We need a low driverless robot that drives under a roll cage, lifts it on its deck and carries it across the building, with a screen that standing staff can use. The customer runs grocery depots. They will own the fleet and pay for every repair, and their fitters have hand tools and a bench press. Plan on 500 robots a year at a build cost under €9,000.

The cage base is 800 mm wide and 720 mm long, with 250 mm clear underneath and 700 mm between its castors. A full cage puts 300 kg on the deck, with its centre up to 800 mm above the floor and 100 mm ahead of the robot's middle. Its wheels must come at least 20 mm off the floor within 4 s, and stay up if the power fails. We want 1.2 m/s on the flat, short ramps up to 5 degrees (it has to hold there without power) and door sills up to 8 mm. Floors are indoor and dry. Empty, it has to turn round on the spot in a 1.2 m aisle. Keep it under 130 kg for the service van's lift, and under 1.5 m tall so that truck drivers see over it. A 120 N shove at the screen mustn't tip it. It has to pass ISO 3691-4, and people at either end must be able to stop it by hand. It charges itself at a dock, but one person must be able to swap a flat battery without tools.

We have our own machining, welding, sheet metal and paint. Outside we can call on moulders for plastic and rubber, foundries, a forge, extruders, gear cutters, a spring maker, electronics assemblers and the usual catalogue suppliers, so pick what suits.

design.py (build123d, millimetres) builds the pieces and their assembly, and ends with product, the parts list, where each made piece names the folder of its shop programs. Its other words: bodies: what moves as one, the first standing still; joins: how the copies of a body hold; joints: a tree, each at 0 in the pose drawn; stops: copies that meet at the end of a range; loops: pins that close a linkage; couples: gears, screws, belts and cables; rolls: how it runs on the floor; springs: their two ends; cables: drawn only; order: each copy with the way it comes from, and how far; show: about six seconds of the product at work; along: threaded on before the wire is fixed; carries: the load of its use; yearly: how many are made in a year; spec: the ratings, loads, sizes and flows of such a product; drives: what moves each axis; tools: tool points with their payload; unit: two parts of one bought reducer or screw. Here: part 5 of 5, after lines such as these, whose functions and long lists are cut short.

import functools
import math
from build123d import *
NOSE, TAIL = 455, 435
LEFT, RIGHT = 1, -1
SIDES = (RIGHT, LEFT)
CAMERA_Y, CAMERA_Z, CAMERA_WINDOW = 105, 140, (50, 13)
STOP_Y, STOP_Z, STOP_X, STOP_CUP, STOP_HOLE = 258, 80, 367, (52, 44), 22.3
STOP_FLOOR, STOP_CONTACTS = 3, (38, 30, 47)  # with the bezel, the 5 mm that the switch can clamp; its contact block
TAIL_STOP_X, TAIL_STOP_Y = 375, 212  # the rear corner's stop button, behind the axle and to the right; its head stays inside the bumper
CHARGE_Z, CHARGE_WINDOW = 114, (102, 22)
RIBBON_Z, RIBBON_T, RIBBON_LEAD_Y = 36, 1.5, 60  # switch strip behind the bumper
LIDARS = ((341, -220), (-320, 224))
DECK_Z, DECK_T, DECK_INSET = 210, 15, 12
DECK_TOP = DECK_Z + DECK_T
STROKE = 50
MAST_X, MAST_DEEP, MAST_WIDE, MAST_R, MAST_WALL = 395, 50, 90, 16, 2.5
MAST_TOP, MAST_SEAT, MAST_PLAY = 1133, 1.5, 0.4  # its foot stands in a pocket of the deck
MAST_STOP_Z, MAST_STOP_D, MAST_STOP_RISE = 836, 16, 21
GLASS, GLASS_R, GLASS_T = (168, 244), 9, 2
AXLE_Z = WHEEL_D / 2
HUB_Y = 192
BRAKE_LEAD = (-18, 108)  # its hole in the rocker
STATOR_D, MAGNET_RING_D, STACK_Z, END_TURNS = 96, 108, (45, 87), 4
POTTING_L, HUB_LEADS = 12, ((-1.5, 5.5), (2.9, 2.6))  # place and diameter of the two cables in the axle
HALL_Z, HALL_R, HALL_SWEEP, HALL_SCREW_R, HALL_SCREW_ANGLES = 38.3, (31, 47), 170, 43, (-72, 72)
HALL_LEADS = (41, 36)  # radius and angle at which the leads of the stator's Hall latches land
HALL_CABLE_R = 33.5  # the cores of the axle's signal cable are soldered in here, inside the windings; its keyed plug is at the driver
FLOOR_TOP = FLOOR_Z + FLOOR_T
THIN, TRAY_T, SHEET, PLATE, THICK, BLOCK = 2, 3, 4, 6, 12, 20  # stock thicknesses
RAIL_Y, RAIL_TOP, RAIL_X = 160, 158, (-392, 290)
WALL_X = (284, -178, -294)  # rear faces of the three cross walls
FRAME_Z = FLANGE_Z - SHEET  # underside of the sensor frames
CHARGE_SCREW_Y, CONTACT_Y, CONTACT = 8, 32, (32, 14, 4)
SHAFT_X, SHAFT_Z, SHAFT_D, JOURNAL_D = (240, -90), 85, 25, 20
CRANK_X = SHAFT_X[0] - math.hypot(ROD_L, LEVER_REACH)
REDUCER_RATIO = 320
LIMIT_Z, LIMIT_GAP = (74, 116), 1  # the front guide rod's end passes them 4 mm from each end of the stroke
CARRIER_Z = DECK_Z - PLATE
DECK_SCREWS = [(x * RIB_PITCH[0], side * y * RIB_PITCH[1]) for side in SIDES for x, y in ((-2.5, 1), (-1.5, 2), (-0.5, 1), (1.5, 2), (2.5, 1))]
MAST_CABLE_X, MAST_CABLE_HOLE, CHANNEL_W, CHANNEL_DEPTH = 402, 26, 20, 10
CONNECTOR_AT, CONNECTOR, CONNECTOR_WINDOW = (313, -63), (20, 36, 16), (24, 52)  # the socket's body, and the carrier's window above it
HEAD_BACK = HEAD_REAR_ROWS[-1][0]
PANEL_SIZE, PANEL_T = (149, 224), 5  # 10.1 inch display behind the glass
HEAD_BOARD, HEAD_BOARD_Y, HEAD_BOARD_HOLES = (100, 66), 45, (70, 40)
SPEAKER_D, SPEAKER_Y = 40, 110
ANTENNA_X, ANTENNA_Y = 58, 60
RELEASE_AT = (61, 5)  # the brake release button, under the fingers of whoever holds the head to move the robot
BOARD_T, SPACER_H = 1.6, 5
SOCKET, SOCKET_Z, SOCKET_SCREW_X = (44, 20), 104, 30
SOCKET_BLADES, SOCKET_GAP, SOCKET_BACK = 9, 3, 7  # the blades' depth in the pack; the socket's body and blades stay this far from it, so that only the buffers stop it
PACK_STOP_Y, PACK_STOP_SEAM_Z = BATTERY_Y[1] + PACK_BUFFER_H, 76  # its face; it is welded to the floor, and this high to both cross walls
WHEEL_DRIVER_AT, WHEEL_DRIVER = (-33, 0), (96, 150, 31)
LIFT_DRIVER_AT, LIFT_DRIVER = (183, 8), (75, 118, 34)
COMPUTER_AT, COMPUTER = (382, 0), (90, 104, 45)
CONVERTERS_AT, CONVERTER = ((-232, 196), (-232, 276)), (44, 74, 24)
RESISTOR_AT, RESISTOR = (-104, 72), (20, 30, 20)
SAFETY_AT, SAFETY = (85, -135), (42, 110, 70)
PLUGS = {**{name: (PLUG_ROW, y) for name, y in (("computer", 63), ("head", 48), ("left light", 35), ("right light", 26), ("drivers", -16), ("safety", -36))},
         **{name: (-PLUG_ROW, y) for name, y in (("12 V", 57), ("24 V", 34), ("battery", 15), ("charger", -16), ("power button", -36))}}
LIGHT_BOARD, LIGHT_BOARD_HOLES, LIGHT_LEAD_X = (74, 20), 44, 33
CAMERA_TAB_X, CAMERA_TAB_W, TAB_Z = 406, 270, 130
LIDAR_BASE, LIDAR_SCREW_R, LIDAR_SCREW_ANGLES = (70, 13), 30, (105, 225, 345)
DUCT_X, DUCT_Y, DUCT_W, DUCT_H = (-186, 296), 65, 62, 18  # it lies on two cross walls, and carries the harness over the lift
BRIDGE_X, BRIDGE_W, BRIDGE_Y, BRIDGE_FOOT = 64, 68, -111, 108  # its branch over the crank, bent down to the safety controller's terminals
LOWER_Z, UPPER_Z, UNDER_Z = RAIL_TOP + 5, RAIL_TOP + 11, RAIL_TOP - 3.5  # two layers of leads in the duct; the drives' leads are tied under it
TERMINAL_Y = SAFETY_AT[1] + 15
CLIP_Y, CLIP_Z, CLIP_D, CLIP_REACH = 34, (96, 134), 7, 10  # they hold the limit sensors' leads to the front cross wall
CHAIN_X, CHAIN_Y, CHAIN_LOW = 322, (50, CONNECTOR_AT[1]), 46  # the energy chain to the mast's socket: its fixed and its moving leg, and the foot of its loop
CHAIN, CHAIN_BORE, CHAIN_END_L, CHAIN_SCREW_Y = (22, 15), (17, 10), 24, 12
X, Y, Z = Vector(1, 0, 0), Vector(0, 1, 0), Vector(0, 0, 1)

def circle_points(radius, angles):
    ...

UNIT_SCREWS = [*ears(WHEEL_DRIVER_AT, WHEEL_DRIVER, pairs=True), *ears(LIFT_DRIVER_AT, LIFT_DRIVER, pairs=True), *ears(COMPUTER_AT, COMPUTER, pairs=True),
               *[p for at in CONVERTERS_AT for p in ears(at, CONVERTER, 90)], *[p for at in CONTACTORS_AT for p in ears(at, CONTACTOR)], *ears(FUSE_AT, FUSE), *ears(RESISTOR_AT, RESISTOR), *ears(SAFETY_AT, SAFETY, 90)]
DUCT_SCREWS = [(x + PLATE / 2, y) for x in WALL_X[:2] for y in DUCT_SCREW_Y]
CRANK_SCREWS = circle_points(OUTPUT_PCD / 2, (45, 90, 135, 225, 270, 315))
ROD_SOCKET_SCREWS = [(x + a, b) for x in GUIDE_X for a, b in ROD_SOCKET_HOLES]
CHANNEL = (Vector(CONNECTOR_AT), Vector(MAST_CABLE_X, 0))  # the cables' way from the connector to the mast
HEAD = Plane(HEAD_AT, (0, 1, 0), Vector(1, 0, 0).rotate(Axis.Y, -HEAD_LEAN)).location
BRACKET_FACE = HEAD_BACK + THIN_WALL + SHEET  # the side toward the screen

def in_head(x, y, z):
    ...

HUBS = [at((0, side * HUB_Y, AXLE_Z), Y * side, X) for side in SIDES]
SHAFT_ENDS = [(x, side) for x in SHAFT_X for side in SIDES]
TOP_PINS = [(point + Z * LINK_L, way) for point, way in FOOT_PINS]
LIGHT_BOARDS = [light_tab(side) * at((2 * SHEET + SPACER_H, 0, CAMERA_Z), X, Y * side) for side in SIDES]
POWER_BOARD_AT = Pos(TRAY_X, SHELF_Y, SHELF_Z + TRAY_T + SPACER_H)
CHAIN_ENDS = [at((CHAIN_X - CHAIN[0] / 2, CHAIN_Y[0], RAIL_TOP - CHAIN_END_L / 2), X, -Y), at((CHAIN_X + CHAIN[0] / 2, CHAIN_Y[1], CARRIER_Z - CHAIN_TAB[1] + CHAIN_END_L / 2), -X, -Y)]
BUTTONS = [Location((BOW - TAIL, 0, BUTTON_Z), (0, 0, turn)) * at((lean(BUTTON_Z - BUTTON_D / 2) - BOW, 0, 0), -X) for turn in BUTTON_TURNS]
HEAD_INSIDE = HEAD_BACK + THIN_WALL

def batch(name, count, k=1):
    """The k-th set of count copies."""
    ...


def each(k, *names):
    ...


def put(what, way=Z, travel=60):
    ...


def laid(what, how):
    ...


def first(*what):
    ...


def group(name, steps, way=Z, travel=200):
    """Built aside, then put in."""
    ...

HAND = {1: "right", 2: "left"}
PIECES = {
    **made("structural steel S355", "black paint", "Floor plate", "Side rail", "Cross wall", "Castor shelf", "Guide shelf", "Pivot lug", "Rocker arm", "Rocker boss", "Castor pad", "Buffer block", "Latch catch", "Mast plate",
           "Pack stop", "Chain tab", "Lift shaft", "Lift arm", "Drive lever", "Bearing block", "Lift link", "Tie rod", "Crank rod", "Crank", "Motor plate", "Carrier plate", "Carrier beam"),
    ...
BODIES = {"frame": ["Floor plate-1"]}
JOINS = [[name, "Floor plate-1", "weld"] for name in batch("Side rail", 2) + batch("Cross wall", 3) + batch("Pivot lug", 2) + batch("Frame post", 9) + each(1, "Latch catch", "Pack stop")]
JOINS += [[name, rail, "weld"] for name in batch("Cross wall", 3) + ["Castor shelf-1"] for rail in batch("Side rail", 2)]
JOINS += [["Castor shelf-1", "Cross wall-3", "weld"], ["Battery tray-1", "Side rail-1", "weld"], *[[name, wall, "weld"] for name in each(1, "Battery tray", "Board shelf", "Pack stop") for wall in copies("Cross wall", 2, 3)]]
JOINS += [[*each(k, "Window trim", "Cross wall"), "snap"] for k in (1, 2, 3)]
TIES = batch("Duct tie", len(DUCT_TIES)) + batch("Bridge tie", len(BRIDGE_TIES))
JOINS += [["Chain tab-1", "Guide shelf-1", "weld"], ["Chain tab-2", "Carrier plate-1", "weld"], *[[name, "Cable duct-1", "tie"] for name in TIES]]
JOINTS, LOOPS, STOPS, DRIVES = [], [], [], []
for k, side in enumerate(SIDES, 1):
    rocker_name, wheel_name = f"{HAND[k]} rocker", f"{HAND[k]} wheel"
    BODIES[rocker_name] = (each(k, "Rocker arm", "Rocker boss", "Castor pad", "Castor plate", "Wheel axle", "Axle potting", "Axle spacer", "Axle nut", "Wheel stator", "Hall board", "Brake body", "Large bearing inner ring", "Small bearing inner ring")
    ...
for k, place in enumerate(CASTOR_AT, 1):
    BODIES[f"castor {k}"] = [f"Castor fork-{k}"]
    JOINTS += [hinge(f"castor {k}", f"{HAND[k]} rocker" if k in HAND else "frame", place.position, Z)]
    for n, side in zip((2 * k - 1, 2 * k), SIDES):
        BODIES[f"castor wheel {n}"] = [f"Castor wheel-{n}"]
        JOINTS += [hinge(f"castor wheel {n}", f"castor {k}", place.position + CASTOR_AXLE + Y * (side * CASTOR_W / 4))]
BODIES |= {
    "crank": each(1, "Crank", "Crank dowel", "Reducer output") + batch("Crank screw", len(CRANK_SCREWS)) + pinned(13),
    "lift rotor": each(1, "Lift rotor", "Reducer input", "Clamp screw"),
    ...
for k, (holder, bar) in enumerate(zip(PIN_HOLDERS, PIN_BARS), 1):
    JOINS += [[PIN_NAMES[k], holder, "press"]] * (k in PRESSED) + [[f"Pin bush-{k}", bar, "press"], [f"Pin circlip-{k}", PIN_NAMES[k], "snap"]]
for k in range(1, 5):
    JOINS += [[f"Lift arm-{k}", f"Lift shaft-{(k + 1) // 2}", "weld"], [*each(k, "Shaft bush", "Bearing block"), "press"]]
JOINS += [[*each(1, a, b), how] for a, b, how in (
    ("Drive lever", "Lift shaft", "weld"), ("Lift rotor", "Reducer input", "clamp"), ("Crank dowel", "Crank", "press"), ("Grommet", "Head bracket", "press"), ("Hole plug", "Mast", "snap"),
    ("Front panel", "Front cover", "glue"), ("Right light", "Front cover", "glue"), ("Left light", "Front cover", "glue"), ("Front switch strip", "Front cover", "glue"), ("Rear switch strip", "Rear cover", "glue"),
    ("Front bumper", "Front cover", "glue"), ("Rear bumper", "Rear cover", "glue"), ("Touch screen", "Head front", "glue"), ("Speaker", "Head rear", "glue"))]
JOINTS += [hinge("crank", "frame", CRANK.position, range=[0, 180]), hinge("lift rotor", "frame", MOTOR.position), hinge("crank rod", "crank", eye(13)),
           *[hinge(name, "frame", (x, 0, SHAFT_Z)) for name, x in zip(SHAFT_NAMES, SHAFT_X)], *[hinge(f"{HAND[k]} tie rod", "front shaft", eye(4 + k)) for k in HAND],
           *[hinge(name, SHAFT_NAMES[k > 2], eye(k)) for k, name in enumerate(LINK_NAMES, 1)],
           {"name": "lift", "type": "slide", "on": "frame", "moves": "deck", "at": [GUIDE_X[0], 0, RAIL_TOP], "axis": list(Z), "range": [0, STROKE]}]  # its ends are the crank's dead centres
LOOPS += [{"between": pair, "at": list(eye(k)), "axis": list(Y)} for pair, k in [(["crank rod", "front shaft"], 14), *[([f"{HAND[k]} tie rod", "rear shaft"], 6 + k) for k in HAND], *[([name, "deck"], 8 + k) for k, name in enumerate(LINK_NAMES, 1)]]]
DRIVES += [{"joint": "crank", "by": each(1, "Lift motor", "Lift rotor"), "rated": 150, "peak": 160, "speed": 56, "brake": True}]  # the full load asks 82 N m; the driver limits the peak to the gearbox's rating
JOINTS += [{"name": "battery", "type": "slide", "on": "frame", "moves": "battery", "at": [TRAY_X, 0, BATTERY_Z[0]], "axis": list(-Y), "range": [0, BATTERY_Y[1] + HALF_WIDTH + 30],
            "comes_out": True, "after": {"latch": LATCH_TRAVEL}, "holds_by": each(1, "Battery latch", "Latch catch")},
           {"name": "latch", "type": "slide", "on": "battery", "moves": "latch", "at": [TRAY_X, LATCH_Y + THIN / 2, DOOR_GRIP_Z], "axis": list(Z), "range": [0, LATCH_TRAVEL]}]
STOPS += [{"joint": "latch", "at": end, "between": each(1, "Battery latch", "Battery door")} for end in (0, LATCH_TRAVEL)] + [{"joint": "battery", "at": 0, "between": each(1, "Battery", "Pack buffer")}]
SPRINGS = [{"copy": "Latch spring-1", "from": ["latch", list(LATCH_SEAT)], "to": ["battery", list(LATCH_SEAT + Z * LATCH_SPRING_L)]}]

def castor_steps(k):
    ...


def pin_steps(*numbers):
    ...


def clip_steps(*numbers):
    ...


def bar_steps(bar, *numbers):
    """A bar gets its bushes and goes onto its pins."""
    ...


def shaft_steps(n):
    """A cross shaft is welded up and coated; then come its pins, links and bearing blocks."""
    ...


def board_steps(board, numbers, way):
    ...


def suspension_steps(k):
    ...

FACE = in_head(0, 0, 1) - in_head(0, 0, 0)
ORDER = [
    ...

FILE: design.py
    put("Battery tray-1", -Y, 320), put(batch("Pivot lug", 2) + batch("Frame post", 9) + each(1, "Latch catch", "Board shelf", "Pack stop", "Chain tab")), *castor_steps(3), *castor_steps(4),
    put(batch("Pack buffer", 2), -Y, 10), put("Battery socket-1", Y, 30), put(batch("Socket screw", 2), Y, 15), laid(batch("Window trim", 3), "wound"),
    # electrics
    put("Computer-1", X, 130), put(each(1, "Wheel driver", "Lift driver", "Converter 24 V", "Converter 12 V", "Main fuse", "Precharge resistor", "Safety controller") + batch("Contactor", 2), Z, 170),
    put(batch("Unit screw", len(UNIT_SCREWS)), Z, 170), *board_steps("Power board-1", range(9, 15), Z), put(batch("Limit sensor", 2), -X, 30), put(batch("Sensor nut", 2), -X, 25),
    put(batch("Cable clip", 2), -X, 20), put(batch("Clip screw", 2), -X, 20), put("Chain end-1", X, 20), put(batch("Chain screw", 2), X, 20),
    *group("charging block", [first("Charge block-1"), put(batch("Charge contact", 2), -X), put(batch("Contact screw", 2), -X), put(batch("Contact nut", 2), X)], -X), put(batch("Charge block screw", 2), -X),
    # lift
    put(batch("Guide bush", 2)), put(batch("Guide bush screw", 8)),
    *group("gear motor", [
        first(*each(1, "Reducer housing", "Reducer output", "Reducer input")), put(each(1, "Lift motor", "Lift rotor"), Y, 40), put(batch("Motor screw", 4), Y, 110), put("Clamp screw-1"),
        put("Motor plate-1", -Y, 40), put(batch("Reducer screw", 4), -Y, 30),
        *group("crank", [first("Crank-1"), put("Crank dowel-1", Y, 20), *pin_steps(13)], -Y, 25), put(batch("Crank screw", len(CRANK_SCREWS)), -Y, 30), *bar_steps("Crank rod-1", 13, 14), *clip_steps(13)]),
    put(batch("Motor plate screw", 4) + batch("Spring pin", 2), -Z, 25),
    *group("linkage", [*shaft_steps(1), *group("rear shaft", shaft_steps(2)), *bar_steps("Tie rod-1", 5, 7), *bar_steps("Tie rod-2", 6, 8), *clip_steps(5, 6, 7, 8)]),
    *[put(batch("Block screw", 2, k), Y * side, 25) for k, (_, side) in enumerate(SHAFT_ENDS, 1)], *pin_steps(14), *clip_steps(14),
    # wheels
    *suspension_steps(1), *suspension_steps(2),

    # the harness is laid over the lift
    put("Cable duct-1", Z, 80), put(batch("Duct screw", len(DUCT_SCREWS)), Z, 30), laid(TIES, "tied"),
    # the carrier hangs in its guides, where the rod sockets' screws get their torque, and the links are pinned to it while the chassis is still open
    *group("carrier", [first("Carrier plate-1"), put(batch("Carrier beam", 2) + ["Chain tab-2"], -Z), *[put(f"Keeper screw-{k}", -way, 15) for k, (_, way) in enumerate(TOP_PINS, 1)],
                       *[step for k in (1, 2) for step in group(f"guide {k}", [first(f"Rod socket-{k}"), put(f"Guide rod-{k}", -Z, 40), put(f"Guide rod screw-{k}", Z, 20)], -Z, 60)], put(batch("Rod socket screw", len(ROD_SOCKET_SCREWS))),
                       put("Mast socket-1", -Z), put(batch("Connector screw", 2), -Z, 15), put("Chain end-2", -X, 20), put(batch("Chain screw", 2, 2), -X, 20)], Z, 150),
    *pin_steps(9, 10, 11, 12), *clip_steps(9, 10, 11, 12),
    # sensors and covers
    *group("front sensors", [first("Front frame-1"), put("Lidar-1", -Z), put(batch("Lidar screw", 3, 1)), put(batch("Base camera", 2), X), put(batch("Base camera screw", 4), -X, 15),
                             *[step for k, side in enumerate(SIDES, 1) for step in board_steps(f"Light board-{k}", (3 + 2 * k, 4 + 2 * k), (X + Y * side).normalized())]], X, 360),
    *group("rear sensors", [first("Rear frame-1"), put("Lidar-2", -Z), put(batch("Lidar screw", 3, 2))], -X, 360), put(batch("Frame screw", 9)),
    *group("front cover", [first("Front cover-1"), put("Front panel-1", X), put(each(1, "Right light", "Left light", "Stop bezel"), X), put(each(1, "Corner stop switch", "Corner stop button"), X), put("Stop nut-1", -X), put("Corner stop contacts-1", -X, 20),
                           put("Front switch strip-1", X), put("Front bumper-1", X)], X, 480),
    *group("rear cover", [first("Rear cover-1"), *[step for k, (name, place) in enumerate(zip(("Power button", "Reset button"), BUTTONS), 1)
                                                   for step in (put(f"{name}-1", Plane(place).z_dir), put(f"Button nut-{k}", -Plane(place).z_dir))],
                          put(each(2, "Corner stop switch", "Corner stop button"), -X), put("Stop nut-2", X), put("Corner stop contacts-2", X, 20), put("Rear switch strip-1", -X), put("Rear bumper-1", -X)], -X, 460),
    put(each(1, "Front top cover", "Rear top cover")), put(batch("Cover screw", 12)),
    # deck, mast and head are wired on the bench, and plug themselves in as they are set down
    *group("deck", [
        first("Deck-1"), put("Mast-1"), put(each(1, "Mast plate", "Mast plug") + batch("Deck pin", 2), -Z), put(batch("Mast screw", 4) + batch("Plug screw", 2), -Z),
        put(each(1, "Mast stop switch", "Mast stop button"), X), put("Mast stop nut-1", -X), put("Hole plug-1", -X, 20),
        *group("head rear", [first("Head rear-1"), put("Brake release button-1", -FACE, 30), put("Button nut-3", FACE, 30), put(["Speaker-1", "Head bracket-1"] + batch("Antenna", 2), FACE, 100), put(batch("Head rear screw", 4), -FACE, 15), *board_steps("Head computer-1", range(1, 5), FACE)], Z, 120),
        put(batch("Bracket screw", 4) + ["Grommet-1"], Z, 30),
        *group("head front", [first("Head front-1"), put("Touch screen-1", FACE, 15), put("Head camera-1", -FACE, 30), put(batch("Head camera screw", 2), -FACE, 30)], FACE, 40),
        put(batch("Head screw", 4), -FACE, 60)], Z, 60),
    put(batch("Deck screw", len(DECK_SCREWS))),
    # the catch's ramp lifts the latch as the pack goes in
    *group("battery", [
        first("Door bracket-1"), put("Spring peg-2", Z, 10), put("Latch spring-1", -Z, 10), *group("latch", [first("Battery latch-1"), put("Spring peg-1", -Z, 10)], -Z, 10),
        put("Battery door-1", -Y), put(batch("Door screw", 4), Y, 20), put("Battery-1", Y), *[put(batch("Pack screw", 2, k), X * side, 15) for k, side in enumerate(SIDES, 1)]], -Y, 380),
]


def cable(d, colour, *runs):
    """Each run is a body and the corners that are tied to it; corners are rounded to a little over three diameters."""
    corners = [(body, Vector(point)) for body, *points in runs for point in points]
    ways = [(b - a).normalized() for (_, a), (_, b) in zip(corners, corners[1:])]
    through = [(*corners[0], ways[0])]
    for (body, point), before, after in zip(corners[1:], ways, ways[1:]):
        cut = 3.2 * d * math.tan(math.radians(before.get_angle(after)) / 2)
        through += [(body, point - before * cut, before), (body, point + after * cut, after)][cut < 0.5:]
    return {"d": d, "finish": f"{colour} rubber", "through": [[body, [round(v, 2) for v in point], [round(v, 3) for v in way]] for body, point, way in through + [(*corners[-1], ways[-1])]]}


def fixed(d, colour, *corners):
    return cable(d, colour, ("frame", *corners))


def from_plug(name, z):
    """Up from a plug of the power board."""
    plug = POWER_BOARD_AT.position + Vector(*PLUGS[name], BOARD_T)
    return [plug, (plug.X, plug.Y, z)]


def forward(name, high, y, z=UPPER_Z):
    """From a plug into its lane of the duct."""
    return [*from_plug(name, high), (DUCT_X[0] - 12, y, high), (DUCT_X[0] + 30, y, z)]


def rearward(name, y, high=180):
    """From a plug over the rear wall, and down to the castor shelf."""
    return [*from_plug(name, high), (-310, y, high), (-310, y, 130), (-350, y, 130)]


def from_safety(lane, y):
    """Up from the safety controller's terminals, and over the duct's branch in one of its 13 lanes."""
    x = BRIDGE_X + 4 * (lane - 6)
    return [(x, TERMINAL_Y, FLOOR_TOP + SAFETY[2]), (x, TERMINAL_Y, LOWER_Z), (x, y, LOWER_Z)]


def to_tail(k, y):
    """The k-th of five thin leads that share the lanes 4 to 7: on to the duct's rear end, and down to the height of the rear wall's window."""
    return [*from_safety(5.5 + 0.8 * (k - 3), y), (DUCT_X[0] - 4, y, LOWER_Z), (DUCT_X[0] - 32, y + 4, 134)]


def under_duct(y, start, end):
    return [(start, y, UNDER_Z), (end, y, UNDER_Z)]


def to_wheel_driver(x, side, z):
    return [(x, side * 64, z), (x, side * 64, FLOOR_TOP + WHEEL_DRIVER[2])]


def to_lift_driver(x, side, z):
    return [(x, LIFT_DRIVER_AT[1] + side * 48, z), (x, LIFT_DRIVER_AT[1] + side * 48, FLOOR_TOP + LIFT_DRIVER[2])]


def to_computer(x, side, z):
    return [(COMPUTER_AT[0] + x, side * 41, z), (COMPUTER_AT[0] + x, side * 41, FLOOR_TOP + COMPUTER[2])]


def inside(place, *corners):
    return [(place * Pos(corner)).position for corner in corners]


def wheel_cables(k):
    side, rocker, hub = SIDES[k - 1], f"{HAND[k]} rocker", HUBS[k - 1]
    leave = lambda x, y: ("frame", *to_wheel_driver(x, side, AXLE_Z)[::-1], (x, side * y, AXLE_Z))  # square dog-legs take up the rocker's swing
    (power_x, power_d), (signal_x, signal_d), (brake_x, brake_z) = HUB_LEADS + (BRAKE_LEAD,)
    beside = [(35, TERMINAL_Y, FLOOR_TOP + SAFETY[2]), (35, TERMINAL_Y, 122), (brake_x, TERMINAL_Y, 122)]
    brake_lead = [*from_safety(1, 8), (brake_x, 8, LOWER_Z), (brake_x, 8, brake_z)] if side == LEFT else beside
    (hall_x, hall_y), = circle_points(HALL_LEADS[0], [-HALL_LEADS[1]])
    return [cable(power_d, "orange", leave(-46, 130), (rocker, *inside(hub, (power_x, 0, -62), (power_x, 0, 57), (29, 0, 57)))),
            cable(signal_d, "grey", leave(-38, 123), (rocker, *inside(hub, (signal_x, 0, -69), (signal_x, 0, 51), (25, 0, 51), (32.5, 0, 43.3), (HALL_CABLE_R, 0, HALL_Z)))),
            cable(1.5, "grey", (rocker, *inside(hub, (hall_x, hall_y, STACK_Z[0] - END_TURNS), (hall_x, hall_y, HALL_Z)))),
            cable(4, "black", ("frame", *brake_lead, (brake_x, side * 144, brake_z)), (rocker, (brake_x, side * HUB_Y, brake_z)))]


def light_cable(k, high, y):
    side = SIDES[k - 1]
    landing = inside(LIGHT_BOARDS[k - 1], (-LIGHT_LEAD_X, 0, -26), (-LIGHT_LEAD_X, 0, 0))
    return fixed(3, "white", *forward(f"{HAND[k]} light", high, y), (DUCT_X[1] + 14, y, UPPER_Z), (362, y + 6, 151), (366, side * 112, 151), (landing[0].X, side * 150, 151), *landing)


def chain_loop(x):
    """Down the energy chain's fixed leg, and up its moving one."""
    (fixed_y, moving_y), radius = CHAIN_Y, (CHAIN_Y[0] - CHAIN_Y[1]) / 2
    legs = [(x, y, place.position.Z - CHAIN_END_L / 2) for y, place in zip(CHAIN_Y, CHAIN_ENDS)]
    return [[body, list(point), list(way)] for body, point, way in (
        ("frame", legs[0], -Z), ("frame", (x, fixed_y, CHAIN_LOW + radius), -Z), ("frame", (x, fixed_y - radius, CHAIN_LOW), -Y), ("deck", (x, moving_y, CHAIN_LOW + radius), Z), ("deck", legs[1], Z))]


def to_mast_socket(d, colour, aside, *corners):
    """Through the energy chain; the last 24 mm are free, so that the socket can float."""
    x, free = CHAIN_X + aside, CHAIN_ENDS[1].position.Z + CHAIN_END_L / 2
    lead = fixed(d, colour, *corners, (x, CHAIN_Y[0], corners[-1][2]), (x, CHAIN_Y[0], RAIL_TOP - CHAIN_END_L / 2))
    lead["through"] += [*chain_loop(x), ["deck", [x, CHAIN_Y[1], free], list(Z)], ["deck", [CONNECTOR_AT[0] + 1 + aside, CONNECTOR_AT[1], CARRIER_Z - CONNECTOR[2]], list(Z)]]
    return lead


def from_mast_plug(aside):
    """Along the deck's channel, and up into the mast."""
    way = (CHANNEL[1] - CHANNEL[0]).normalized()
    start, end = (point + way.rotate(Axis.Z, 90) * aside + Z * (DECK_Z + CHANNEL_DEPTH / 2) for point in CHANNEL)
    return [start + way * math.sqrt((CHANNEL_W / 2 - 0.4)**2 - aside**2), end, (end.X, end.Y, 260)]


def to_head(y):
    return [(MAST_CABLE_X - 2, 2 * y, 700), (MAST_CABLE_X - 2, 2 * y, 950), (MAST_X + 2, y, MAST_TOP - 30), (MAST_X + 2, y, MAST_TOP + 31), in_head(1.5 * y, HEAD_BOARD_Y - 28, HEAD_BOARD_TOP + 6)]


SOCKET_Y, CLIP_X = PACK_STOP_Y + PLATE + SOCKET_BACK, WALL_X[0] - CLIP_D / 2 - 1
HEAD_BOARD_TOP = BRACKET_FACE + SPACER_H + BOARD_T
# Supply rails
#   48 V battery: the pack's socket -> 40 A fuse -> contactors, and -> 10 A fuse -> power board (5 A fuse, power button) -> both converters; the board has its own return to the socket
#   48 V drives, 40 A peak, all in 6 mm2: contactor 1 -> contactor 2 -> wheel driver (2 x 20 A peak) -> lift driver (5 A); the return goes straight to the pack's socket.
#     The resistor bridges contactor 2, which closes 0.5 s after contactor 1: the drivers' capacitors charge with 2.5 A
#   54.6 V charge, 5 A: rear contacts -> power board (ideal diode, 7 A fuse) -> 10 A fuse -> pack; the diode keeps the contacts dead
#   24 V, 4 A, from its converter, a fuse in each branch: safety controller with contactor coils and wheel brakes (2.6 A), drivers' logic with lift brake and limit sensors (0.8 A)
#   12 V, 8 A, from its converter, a fuse in each branch: computer with lidars and base cameras (3.5 A), head (1.5 A), lights (0.12 A)
# Who is served by what
#   hub motors with their Hall latches and encoder boards: wheel driver; orange and grey cables through the rails' windows and the axles
#   wheel brakes: each has its own two-pole safe output of the safety controller (1 A of 2), which switches and tests plus and minus; black cables, straight to the coil
#   lift motor with brake, its encoder, both limit sensors: lift driver; orange, grey and two grey cables
#   the three stop buttons (two channels each), both switch strips (8k2), the lidars' field outputs, reset and release buttons, contactors with their mirror contacts: safety controller (yellow cables)
#   lidars, base cameras, head computer: navigation computer (blue cables); drivers, safety controller and battery: its CAN line (green), in one sheath with the drivers' safe torque off
#   screen, head camera, loudspeaker, antennas: head computer. There is no fan.
# Stops
#   At a lidar's field (0.8 m at full speed), a strip or a button the motors alone brake, at 1.5 m/s2. At standstill, or after 0.9 s, the torque is taken off, and only then do the brakes close.
#   If the speed doesn't fall, a driver fails or the supply is lost, the torque goes at once and the brakes alone stop the robot, laden at 1.6 m/s2.
#   The motors brake with 24 N m a wheel at most. Down a 5 degree ramp, where the speed is held to 0.6 m/s, that leaves 0.74 m/s2.
#   With a cage on the deck, speed times turning rate is held to 0.2 m/s2, and the rate to 0.5 rad/s.
#   For a strip or a button both contactors open as well, but only once the torque is off: until then the pack takes what the braking motors give back.
#   These two stops latch until the reset button is pressed, and a welded contactor bars the reset. After a reset with a strip still pressed, the robot may only creep away from that end.
#   The release button is hold-to-run, and only a two-channel input of the safety controller. That lifts the brakes of a standing robot while the button is held and the contactors are open;
#   letting go, a stop button, a strip that is newly pressed or a speed over 0.3 m/s closes them again. The robot is pushed with 25 N empty, 80 N laden. A flat pack is swapped first.
CABLES = [
    # 48 V
    fixed(6, "red", (-220, SOCKET_Y, SOCKET_Z), (-220, 106, SOCKET_Z), (-205, 108, 80), (-205, 108, 56)),
    fixed(6, "red", (-213, 136, 56), (-213, 136, 112), (-258, 133, 112), (-258, 133, 84)),
    fixed(5.5, "red", (-258, 111, 84), (-258, 111, 116), (-225, 112, 116), (-190, 88, 116), (-142, 83, 116), (-142, 83, 84)),
    fixed(5.5, "red", (-142, 61, 84), *under_duct(61, -142, -53), *to_wheel_driver(-53, LEFT, 120)),
    fixed(5.5, "black", (-243, SOCKET_Y, SOCKET_Z - 4), (-243, 103, SOCKET_Z - 4), (-216, 103, 80), (-184, 84, 92), (-154, 68, 94), *under_duct(68, -154, -60), *to_wheel_driver(-60, LEFT, 120)),
    *[fixed(2, "red", (RESISTOR_AT[0], y, 52), (RESISTOR_AT[0], y, 60), (-116, y, 72), (-116, y, 94), (-136, y, 94), (-136, y, 84)) for y in (63, 81)],
    *[fixed(5.5, colour, *to_wheel_driver(x, LEFT, 120)[::-1], *under_duct(y, x, 160 - x), *to_lift_driver(160 - x, LEFT, 120)) for colour, x, y in (("red", 6, 61), ("black", -1, 68))],
    fixed(3, "red", *from_plug("battery", 192), (-232, 62, 192), (-205, 102, 150), (-197, 138, 120), (-197, 138, 56)),
    fixed(3, "black", *from_plug("battery", 188), (-248, 62, 188), (-251, 100, 150), (-251, 100, 111), (-251, SOCKET_Y, 111)),
    *[fixed(5, "black", *from_plug(name, high), (x, 106, high), (x, 106, 126), (x, y, 126), (end, y, 85), (end, y, 56)) for name, high, x, end, (_, y) in zip(("24 V", "12 V"), (188, 180), (-266, -226), (-260, -204), CONVERTERS_AT)],
    *[fixed(3, colour, *rearward("charger", side * CONTACT_Y), (-385, side * CONTACT_Y, CHARGE_Z), (-409, side * CONTACT_Y, CHARGE_Z)) for side, colour in zip(SIDES, ("black", "red"))],
    fixed(3, "black", *rearward("power button", -42), (-380, -42, 90), *inside(BUTTONS[0], (0, 0, -42), (0, 0, -24))),
    # 24 V and 12 V
    fixed(4, "black", *forward("safety", 177, 48, LOWER_Z), *from_safety(3, 48)[::-1]),
    fixed(4, "black", *from_plug("drivers", 178), (-226, 66, 178), (-226, 66, 129), (-166, 68, 129), *under_duct(54, -150, -26), *to_wheel_driver(-26, LEFT, 120)),
    fixed(4, "black", *to_wheel_driver(-8, LEFT, 120)[::-1], *under_duct(75, -8, 167), *to_lift_driver(167, LEFT, 120)),
    fixed(5, "black", *forward("computer", 177, 74), (DUCT_X[1] + 14, 74, UPPER_Z), (354, 76, 132), *to_computer(-28, LEFT, 108)),
    light_cable(1, 190, 61), light_cable(2, 186.5, 67),
    # stops
    fixed(3, "yellow", *from_safety(2, 20), (16, 20, LOWER_Z), (-2, 30, 146), *under_duct(48, -30, -127), (-127, 72, 120), (-127, 72, 84)),
    fixed(3, "yellow", *to_tail(1, 58), (-320, 62, 134), (-350, 42, 125), (-380, 42, 90), *inside(BUTTONS[1], (0, 0, -42), (0, 0, -24))),
    fixed(3, "yellow", *to_tail(2, 66), (-350, 70, 134), (-417, RIBBON_LEAD_Y, 130), (-417, RIBBON_LEAD_Y, 34), (1 - TAIL, RIBBON_LEAD_Y, 34)),
    fixed(3, "yellow", *to_tail(3, 70), (-310, 74, 134), (-372, 74, 143), (-372, -TAIL_STOP_Y, 143), (-310, -TAIL_STOP_Y, 130), (-310, -TAIL_STOP_Y, STOP_Z), (STOP_CONTACTS[2] - TAIL_STOP_X, -TAIL_STOP_Y, STOP_Z)),  # laced to the right rail, above the castor shelf
    fixed(3, "yellow", *to_tail(4, 74), (-283, 78, 134), (-283, 130, 122), (-283, 200, 122), (-312, 214, 122), (-312, 214, FRAME_Z - LIDAR_BASE[1])),
    fixed(3, "yellow", *to_tail(5, 81), (-245, 122, 134), (-245, 122, 84)),
    fixed(4, "yellow", *from_safety(8, 81), (DUCT_X[1] + 16, 81, LOWER_Z), (312, 92, 135), (295, 100, STOP_Z), (295, STOP_Y, STOP_Z), (STOP_X - STOP_CONTACTS[2], STOP_Y, STOP_Z)),  # laced to the front wall, above the castor's wheels
    fixed(3, "yellow", *from_safety(9, 72), (DUCT_X[1] + 12, 72, LOWER_Z), (354, 68, 140), (354, -110, 132), (392, -150, 151), (392, -203, 152), (LIDARS[0][0] + 33, LIDARS[0][1] + 11, 152)),
    fixed(3, "yellow", *from_safety(10, 64), (DUCT_X[1] + 28, 64, LOWER_Z), (342, 62, 130), (437, RIBBON_LEAD_Y, 122), (437, RIBBON_LEAD_Y, 34), (NOSE - 1, RIBBON_LEAD_Y, 34)),
    # drives and sensors
    *wheel_cables(1), *wheel_cables(2),
    fixed(6, "orange", (CRANK_X + 40, 80, SHAFT_Z), (150, 80, SHAFT_Z), *to_lift_driver(175, LEFT, 90)),
    fixed(5, "grey", (CRANK_X + 40, 102, SHAFT_Z), (138, 102, SHAFT_Z), (160, 86, 92), *to_lift_driver(188, LEFT, 96)),
    *[fixed(3, "grey", (WALL_X[0] - 14, 3, z), (WALL_X[0] - 14, 16, z), (CLIP_X, y, z + 8), (CLIP_X, y, CLIP_Z[1] + 9), (CLIP_X - 6, lane, UNDER_Z), (x, lane, UNDER_Z), *to_lift_driver(x, LEFT, 120))
      for z, y, lane, x in zip(LIMIT_Z, (CLIP_Y + 1.6, CLIP_Y - 1.6), (54, 49), (195, 200))],
    fixed(4, "green", *to_computer(-22, LEFT, 100)[::-1], (335, 78, 118), (264, 78, 126), *under_duct(78, 256, 207), *to_lift_driver(207, LEFT, 120)),
    fixed(4, "green", *from_safety(12, -40), *to_lift_driver(160, RIGHT, LOWER_Z)),
    fixed(4, "green", *from_safety(0, -64), *to_wheel_driver(0, RIGHT, LOWER_Z)),
    fixed(4, "green", *to_wheel_driver(-32, LEFT, 120)[::-1], *under_duct(76, -32, -162), (-162, 76, 124), (-214, 100, 124), (-232, 102, 109), (-232, SOCKET_Y, 109)),
    fixed(5, "blue", (*LIDARS[1], FRAME_Z - LIDAR_BASE[1]), (*LIDARS[1], 129), (-275, 200, 129), (-275, 92, 132), (-250, 84, 160), (-215, 81, UPPER_Z), (DUCT_X[1] + 14, 81, UPPER_Z), (362, 86, 120), *to_computer(0, LEFT, 106)),
    fixed(5, "blue", (LIDARS[0][0] + 33, LIDARS[0][1] + 11, 157), (392, -203, 157), (392, -140, 157), (372, -118, 143), *to_computer(-28, RIGHT, 115)),
    *[fixed(4, "blue", (CAMERA_TAB_X + 2 * SHEET, side * CAMERA_Y, CAMERA_Z), (376, side * CAMERA_Y, CAMERA_Z), (380, side * 78, 124), *to_computer(28, side, 108)) for side in SIDES],
    # through the energy chain to the mast's socket, and on from its plug
    {"d": CHAIN[1], "finish": "black plastic", "through": chain_loop(CHAIN_X)},
    to_mast_socket(5, "blue", 5, *to_computer(-8, LEFT, 100)[::-1], (CHAIN_X + 5, 100, 125), (CHAIN_X + 5, 100, 181)),
    to_mast_socket(5, "black", 0, *forward("head", 182, 55), (270, 55, UPPER_Z), (DUCT_X[1] + 2, 55, 177)),
    to_mast_socket(4, "yellow", -5, *from_safety(11, 48), (270, 48, LOWER_Z), (DUCT_X[1], 48, 171)),
    cable(3, "yellow", ("deck", (MAST_CABLE_X, 0, MAST_STOP_Z + 7), (MAST_X + 2, 0, MAST_TOP - 30), (MAST_X + 2, 0, MAST_TOP + 42), *inside(HEAD, (*RELEASE_AT, -28), (*RELEASE_AT, HEAD_BACK + 24)))),
    cable(5, "blue", ("deck", *from_mast_plug(-6), *to_head(-8.5))), cable(5, "black", ("deck", *from_mast_plug(6), *to_head(8.5))),
    cable(4, "yellow", ("deck", *from_mast_plug(0), (MAST_CABLE_X, 0, MAST_STOP_Z - 7))),
    cable(1, "orange", ("deck", *inside(HEAD, (0, HEAD_BOARD_Y + 28, HEAD_BOARD_TOP + 6), (0, HEAD_BOARD_Y + 28, -GLASS_T - PANEL_T)))),
    cable(4, "blue", ("deck", *inside(HEAD, (24, -112, -24), (24, -98, -24), (52, -70, -24), (52, 20, -24), (42, 45, -30), (42, 45, HEAD_BOARD_TOP)))),
    cable(1.5, "black", ("deck", *inside(HEAD, (0, SPEAKER_Y, HEAD_INSIDE + 5.6), (0, SPEAKER_Y, -42), (20, 73, -42), (20, 73, HEAD_BOARD_TOP)))),
    *[cable(1.2, "grey", ("deck", *inside(HEAD, (side * ANTENNA_X, ANTENNA_Y, HEAD_INSIDE + 1.1), (side * ANTENNA_X, ANTENNA_Y, -45), (side * 45, ANTENNA_Y, -45), (side * 45, ANTENNA_Y, HEAD_BOARD_TOP)))) for side in SIDES],
]

product = {
    "name": "Heavy-load transport robot with lifting deck",
    "yearly": 500,
    "pieces": PIECES,
    "bodies": BODIES,
    "joins": JOINS,
    "joints": JOINTS,
    "stops": STOPS,
    "loops": LOOPS,
    "couples": [{"follows": "lift rotor", "drive": "crank", "ratio": REDUCER_RATIO, "between": ["Reducer input-1", "Reducer output-1"], "unit": True}],
    "springs": SPRINGS,
    "rolls": {"along": list(X), "wheels": [*[[f"{HAND[k]} wheel", f"Tyre-{k}"] for k in HAND], *[[f"castor wheel {k}", f"Castor wheel-{k}"] for k in range(1, 9)]]},
    "drives": DRIVES,
    "tools": [{"on": "Deck-1", "at": [0, 0, DECK_TOP], "payload_kg": 300}],
    "carries": [{"on": ["Deck-1"], "newtons": 3000}],
    "cables": CABLES,
    "order": ORDER,
    "show": [{"move": {"roll": 500}, "seconds": 1.5}, {"move": {"crank": 180}, "seconds": 2}, {"light": True, "move": {"roll": 0}, "seconds": 1.5}, {"move": {"crank": 0}, "seconds": 2}],
    "spec": {"size": [925, 622, 1282], "grams": 118000, "volts": 48, "watts": 1400,
             "work": [{"drive": "crank", "by": "motor", "out": "lift", "travel": STROKE, "newtons": 3000, "rated": 150000}]},
}
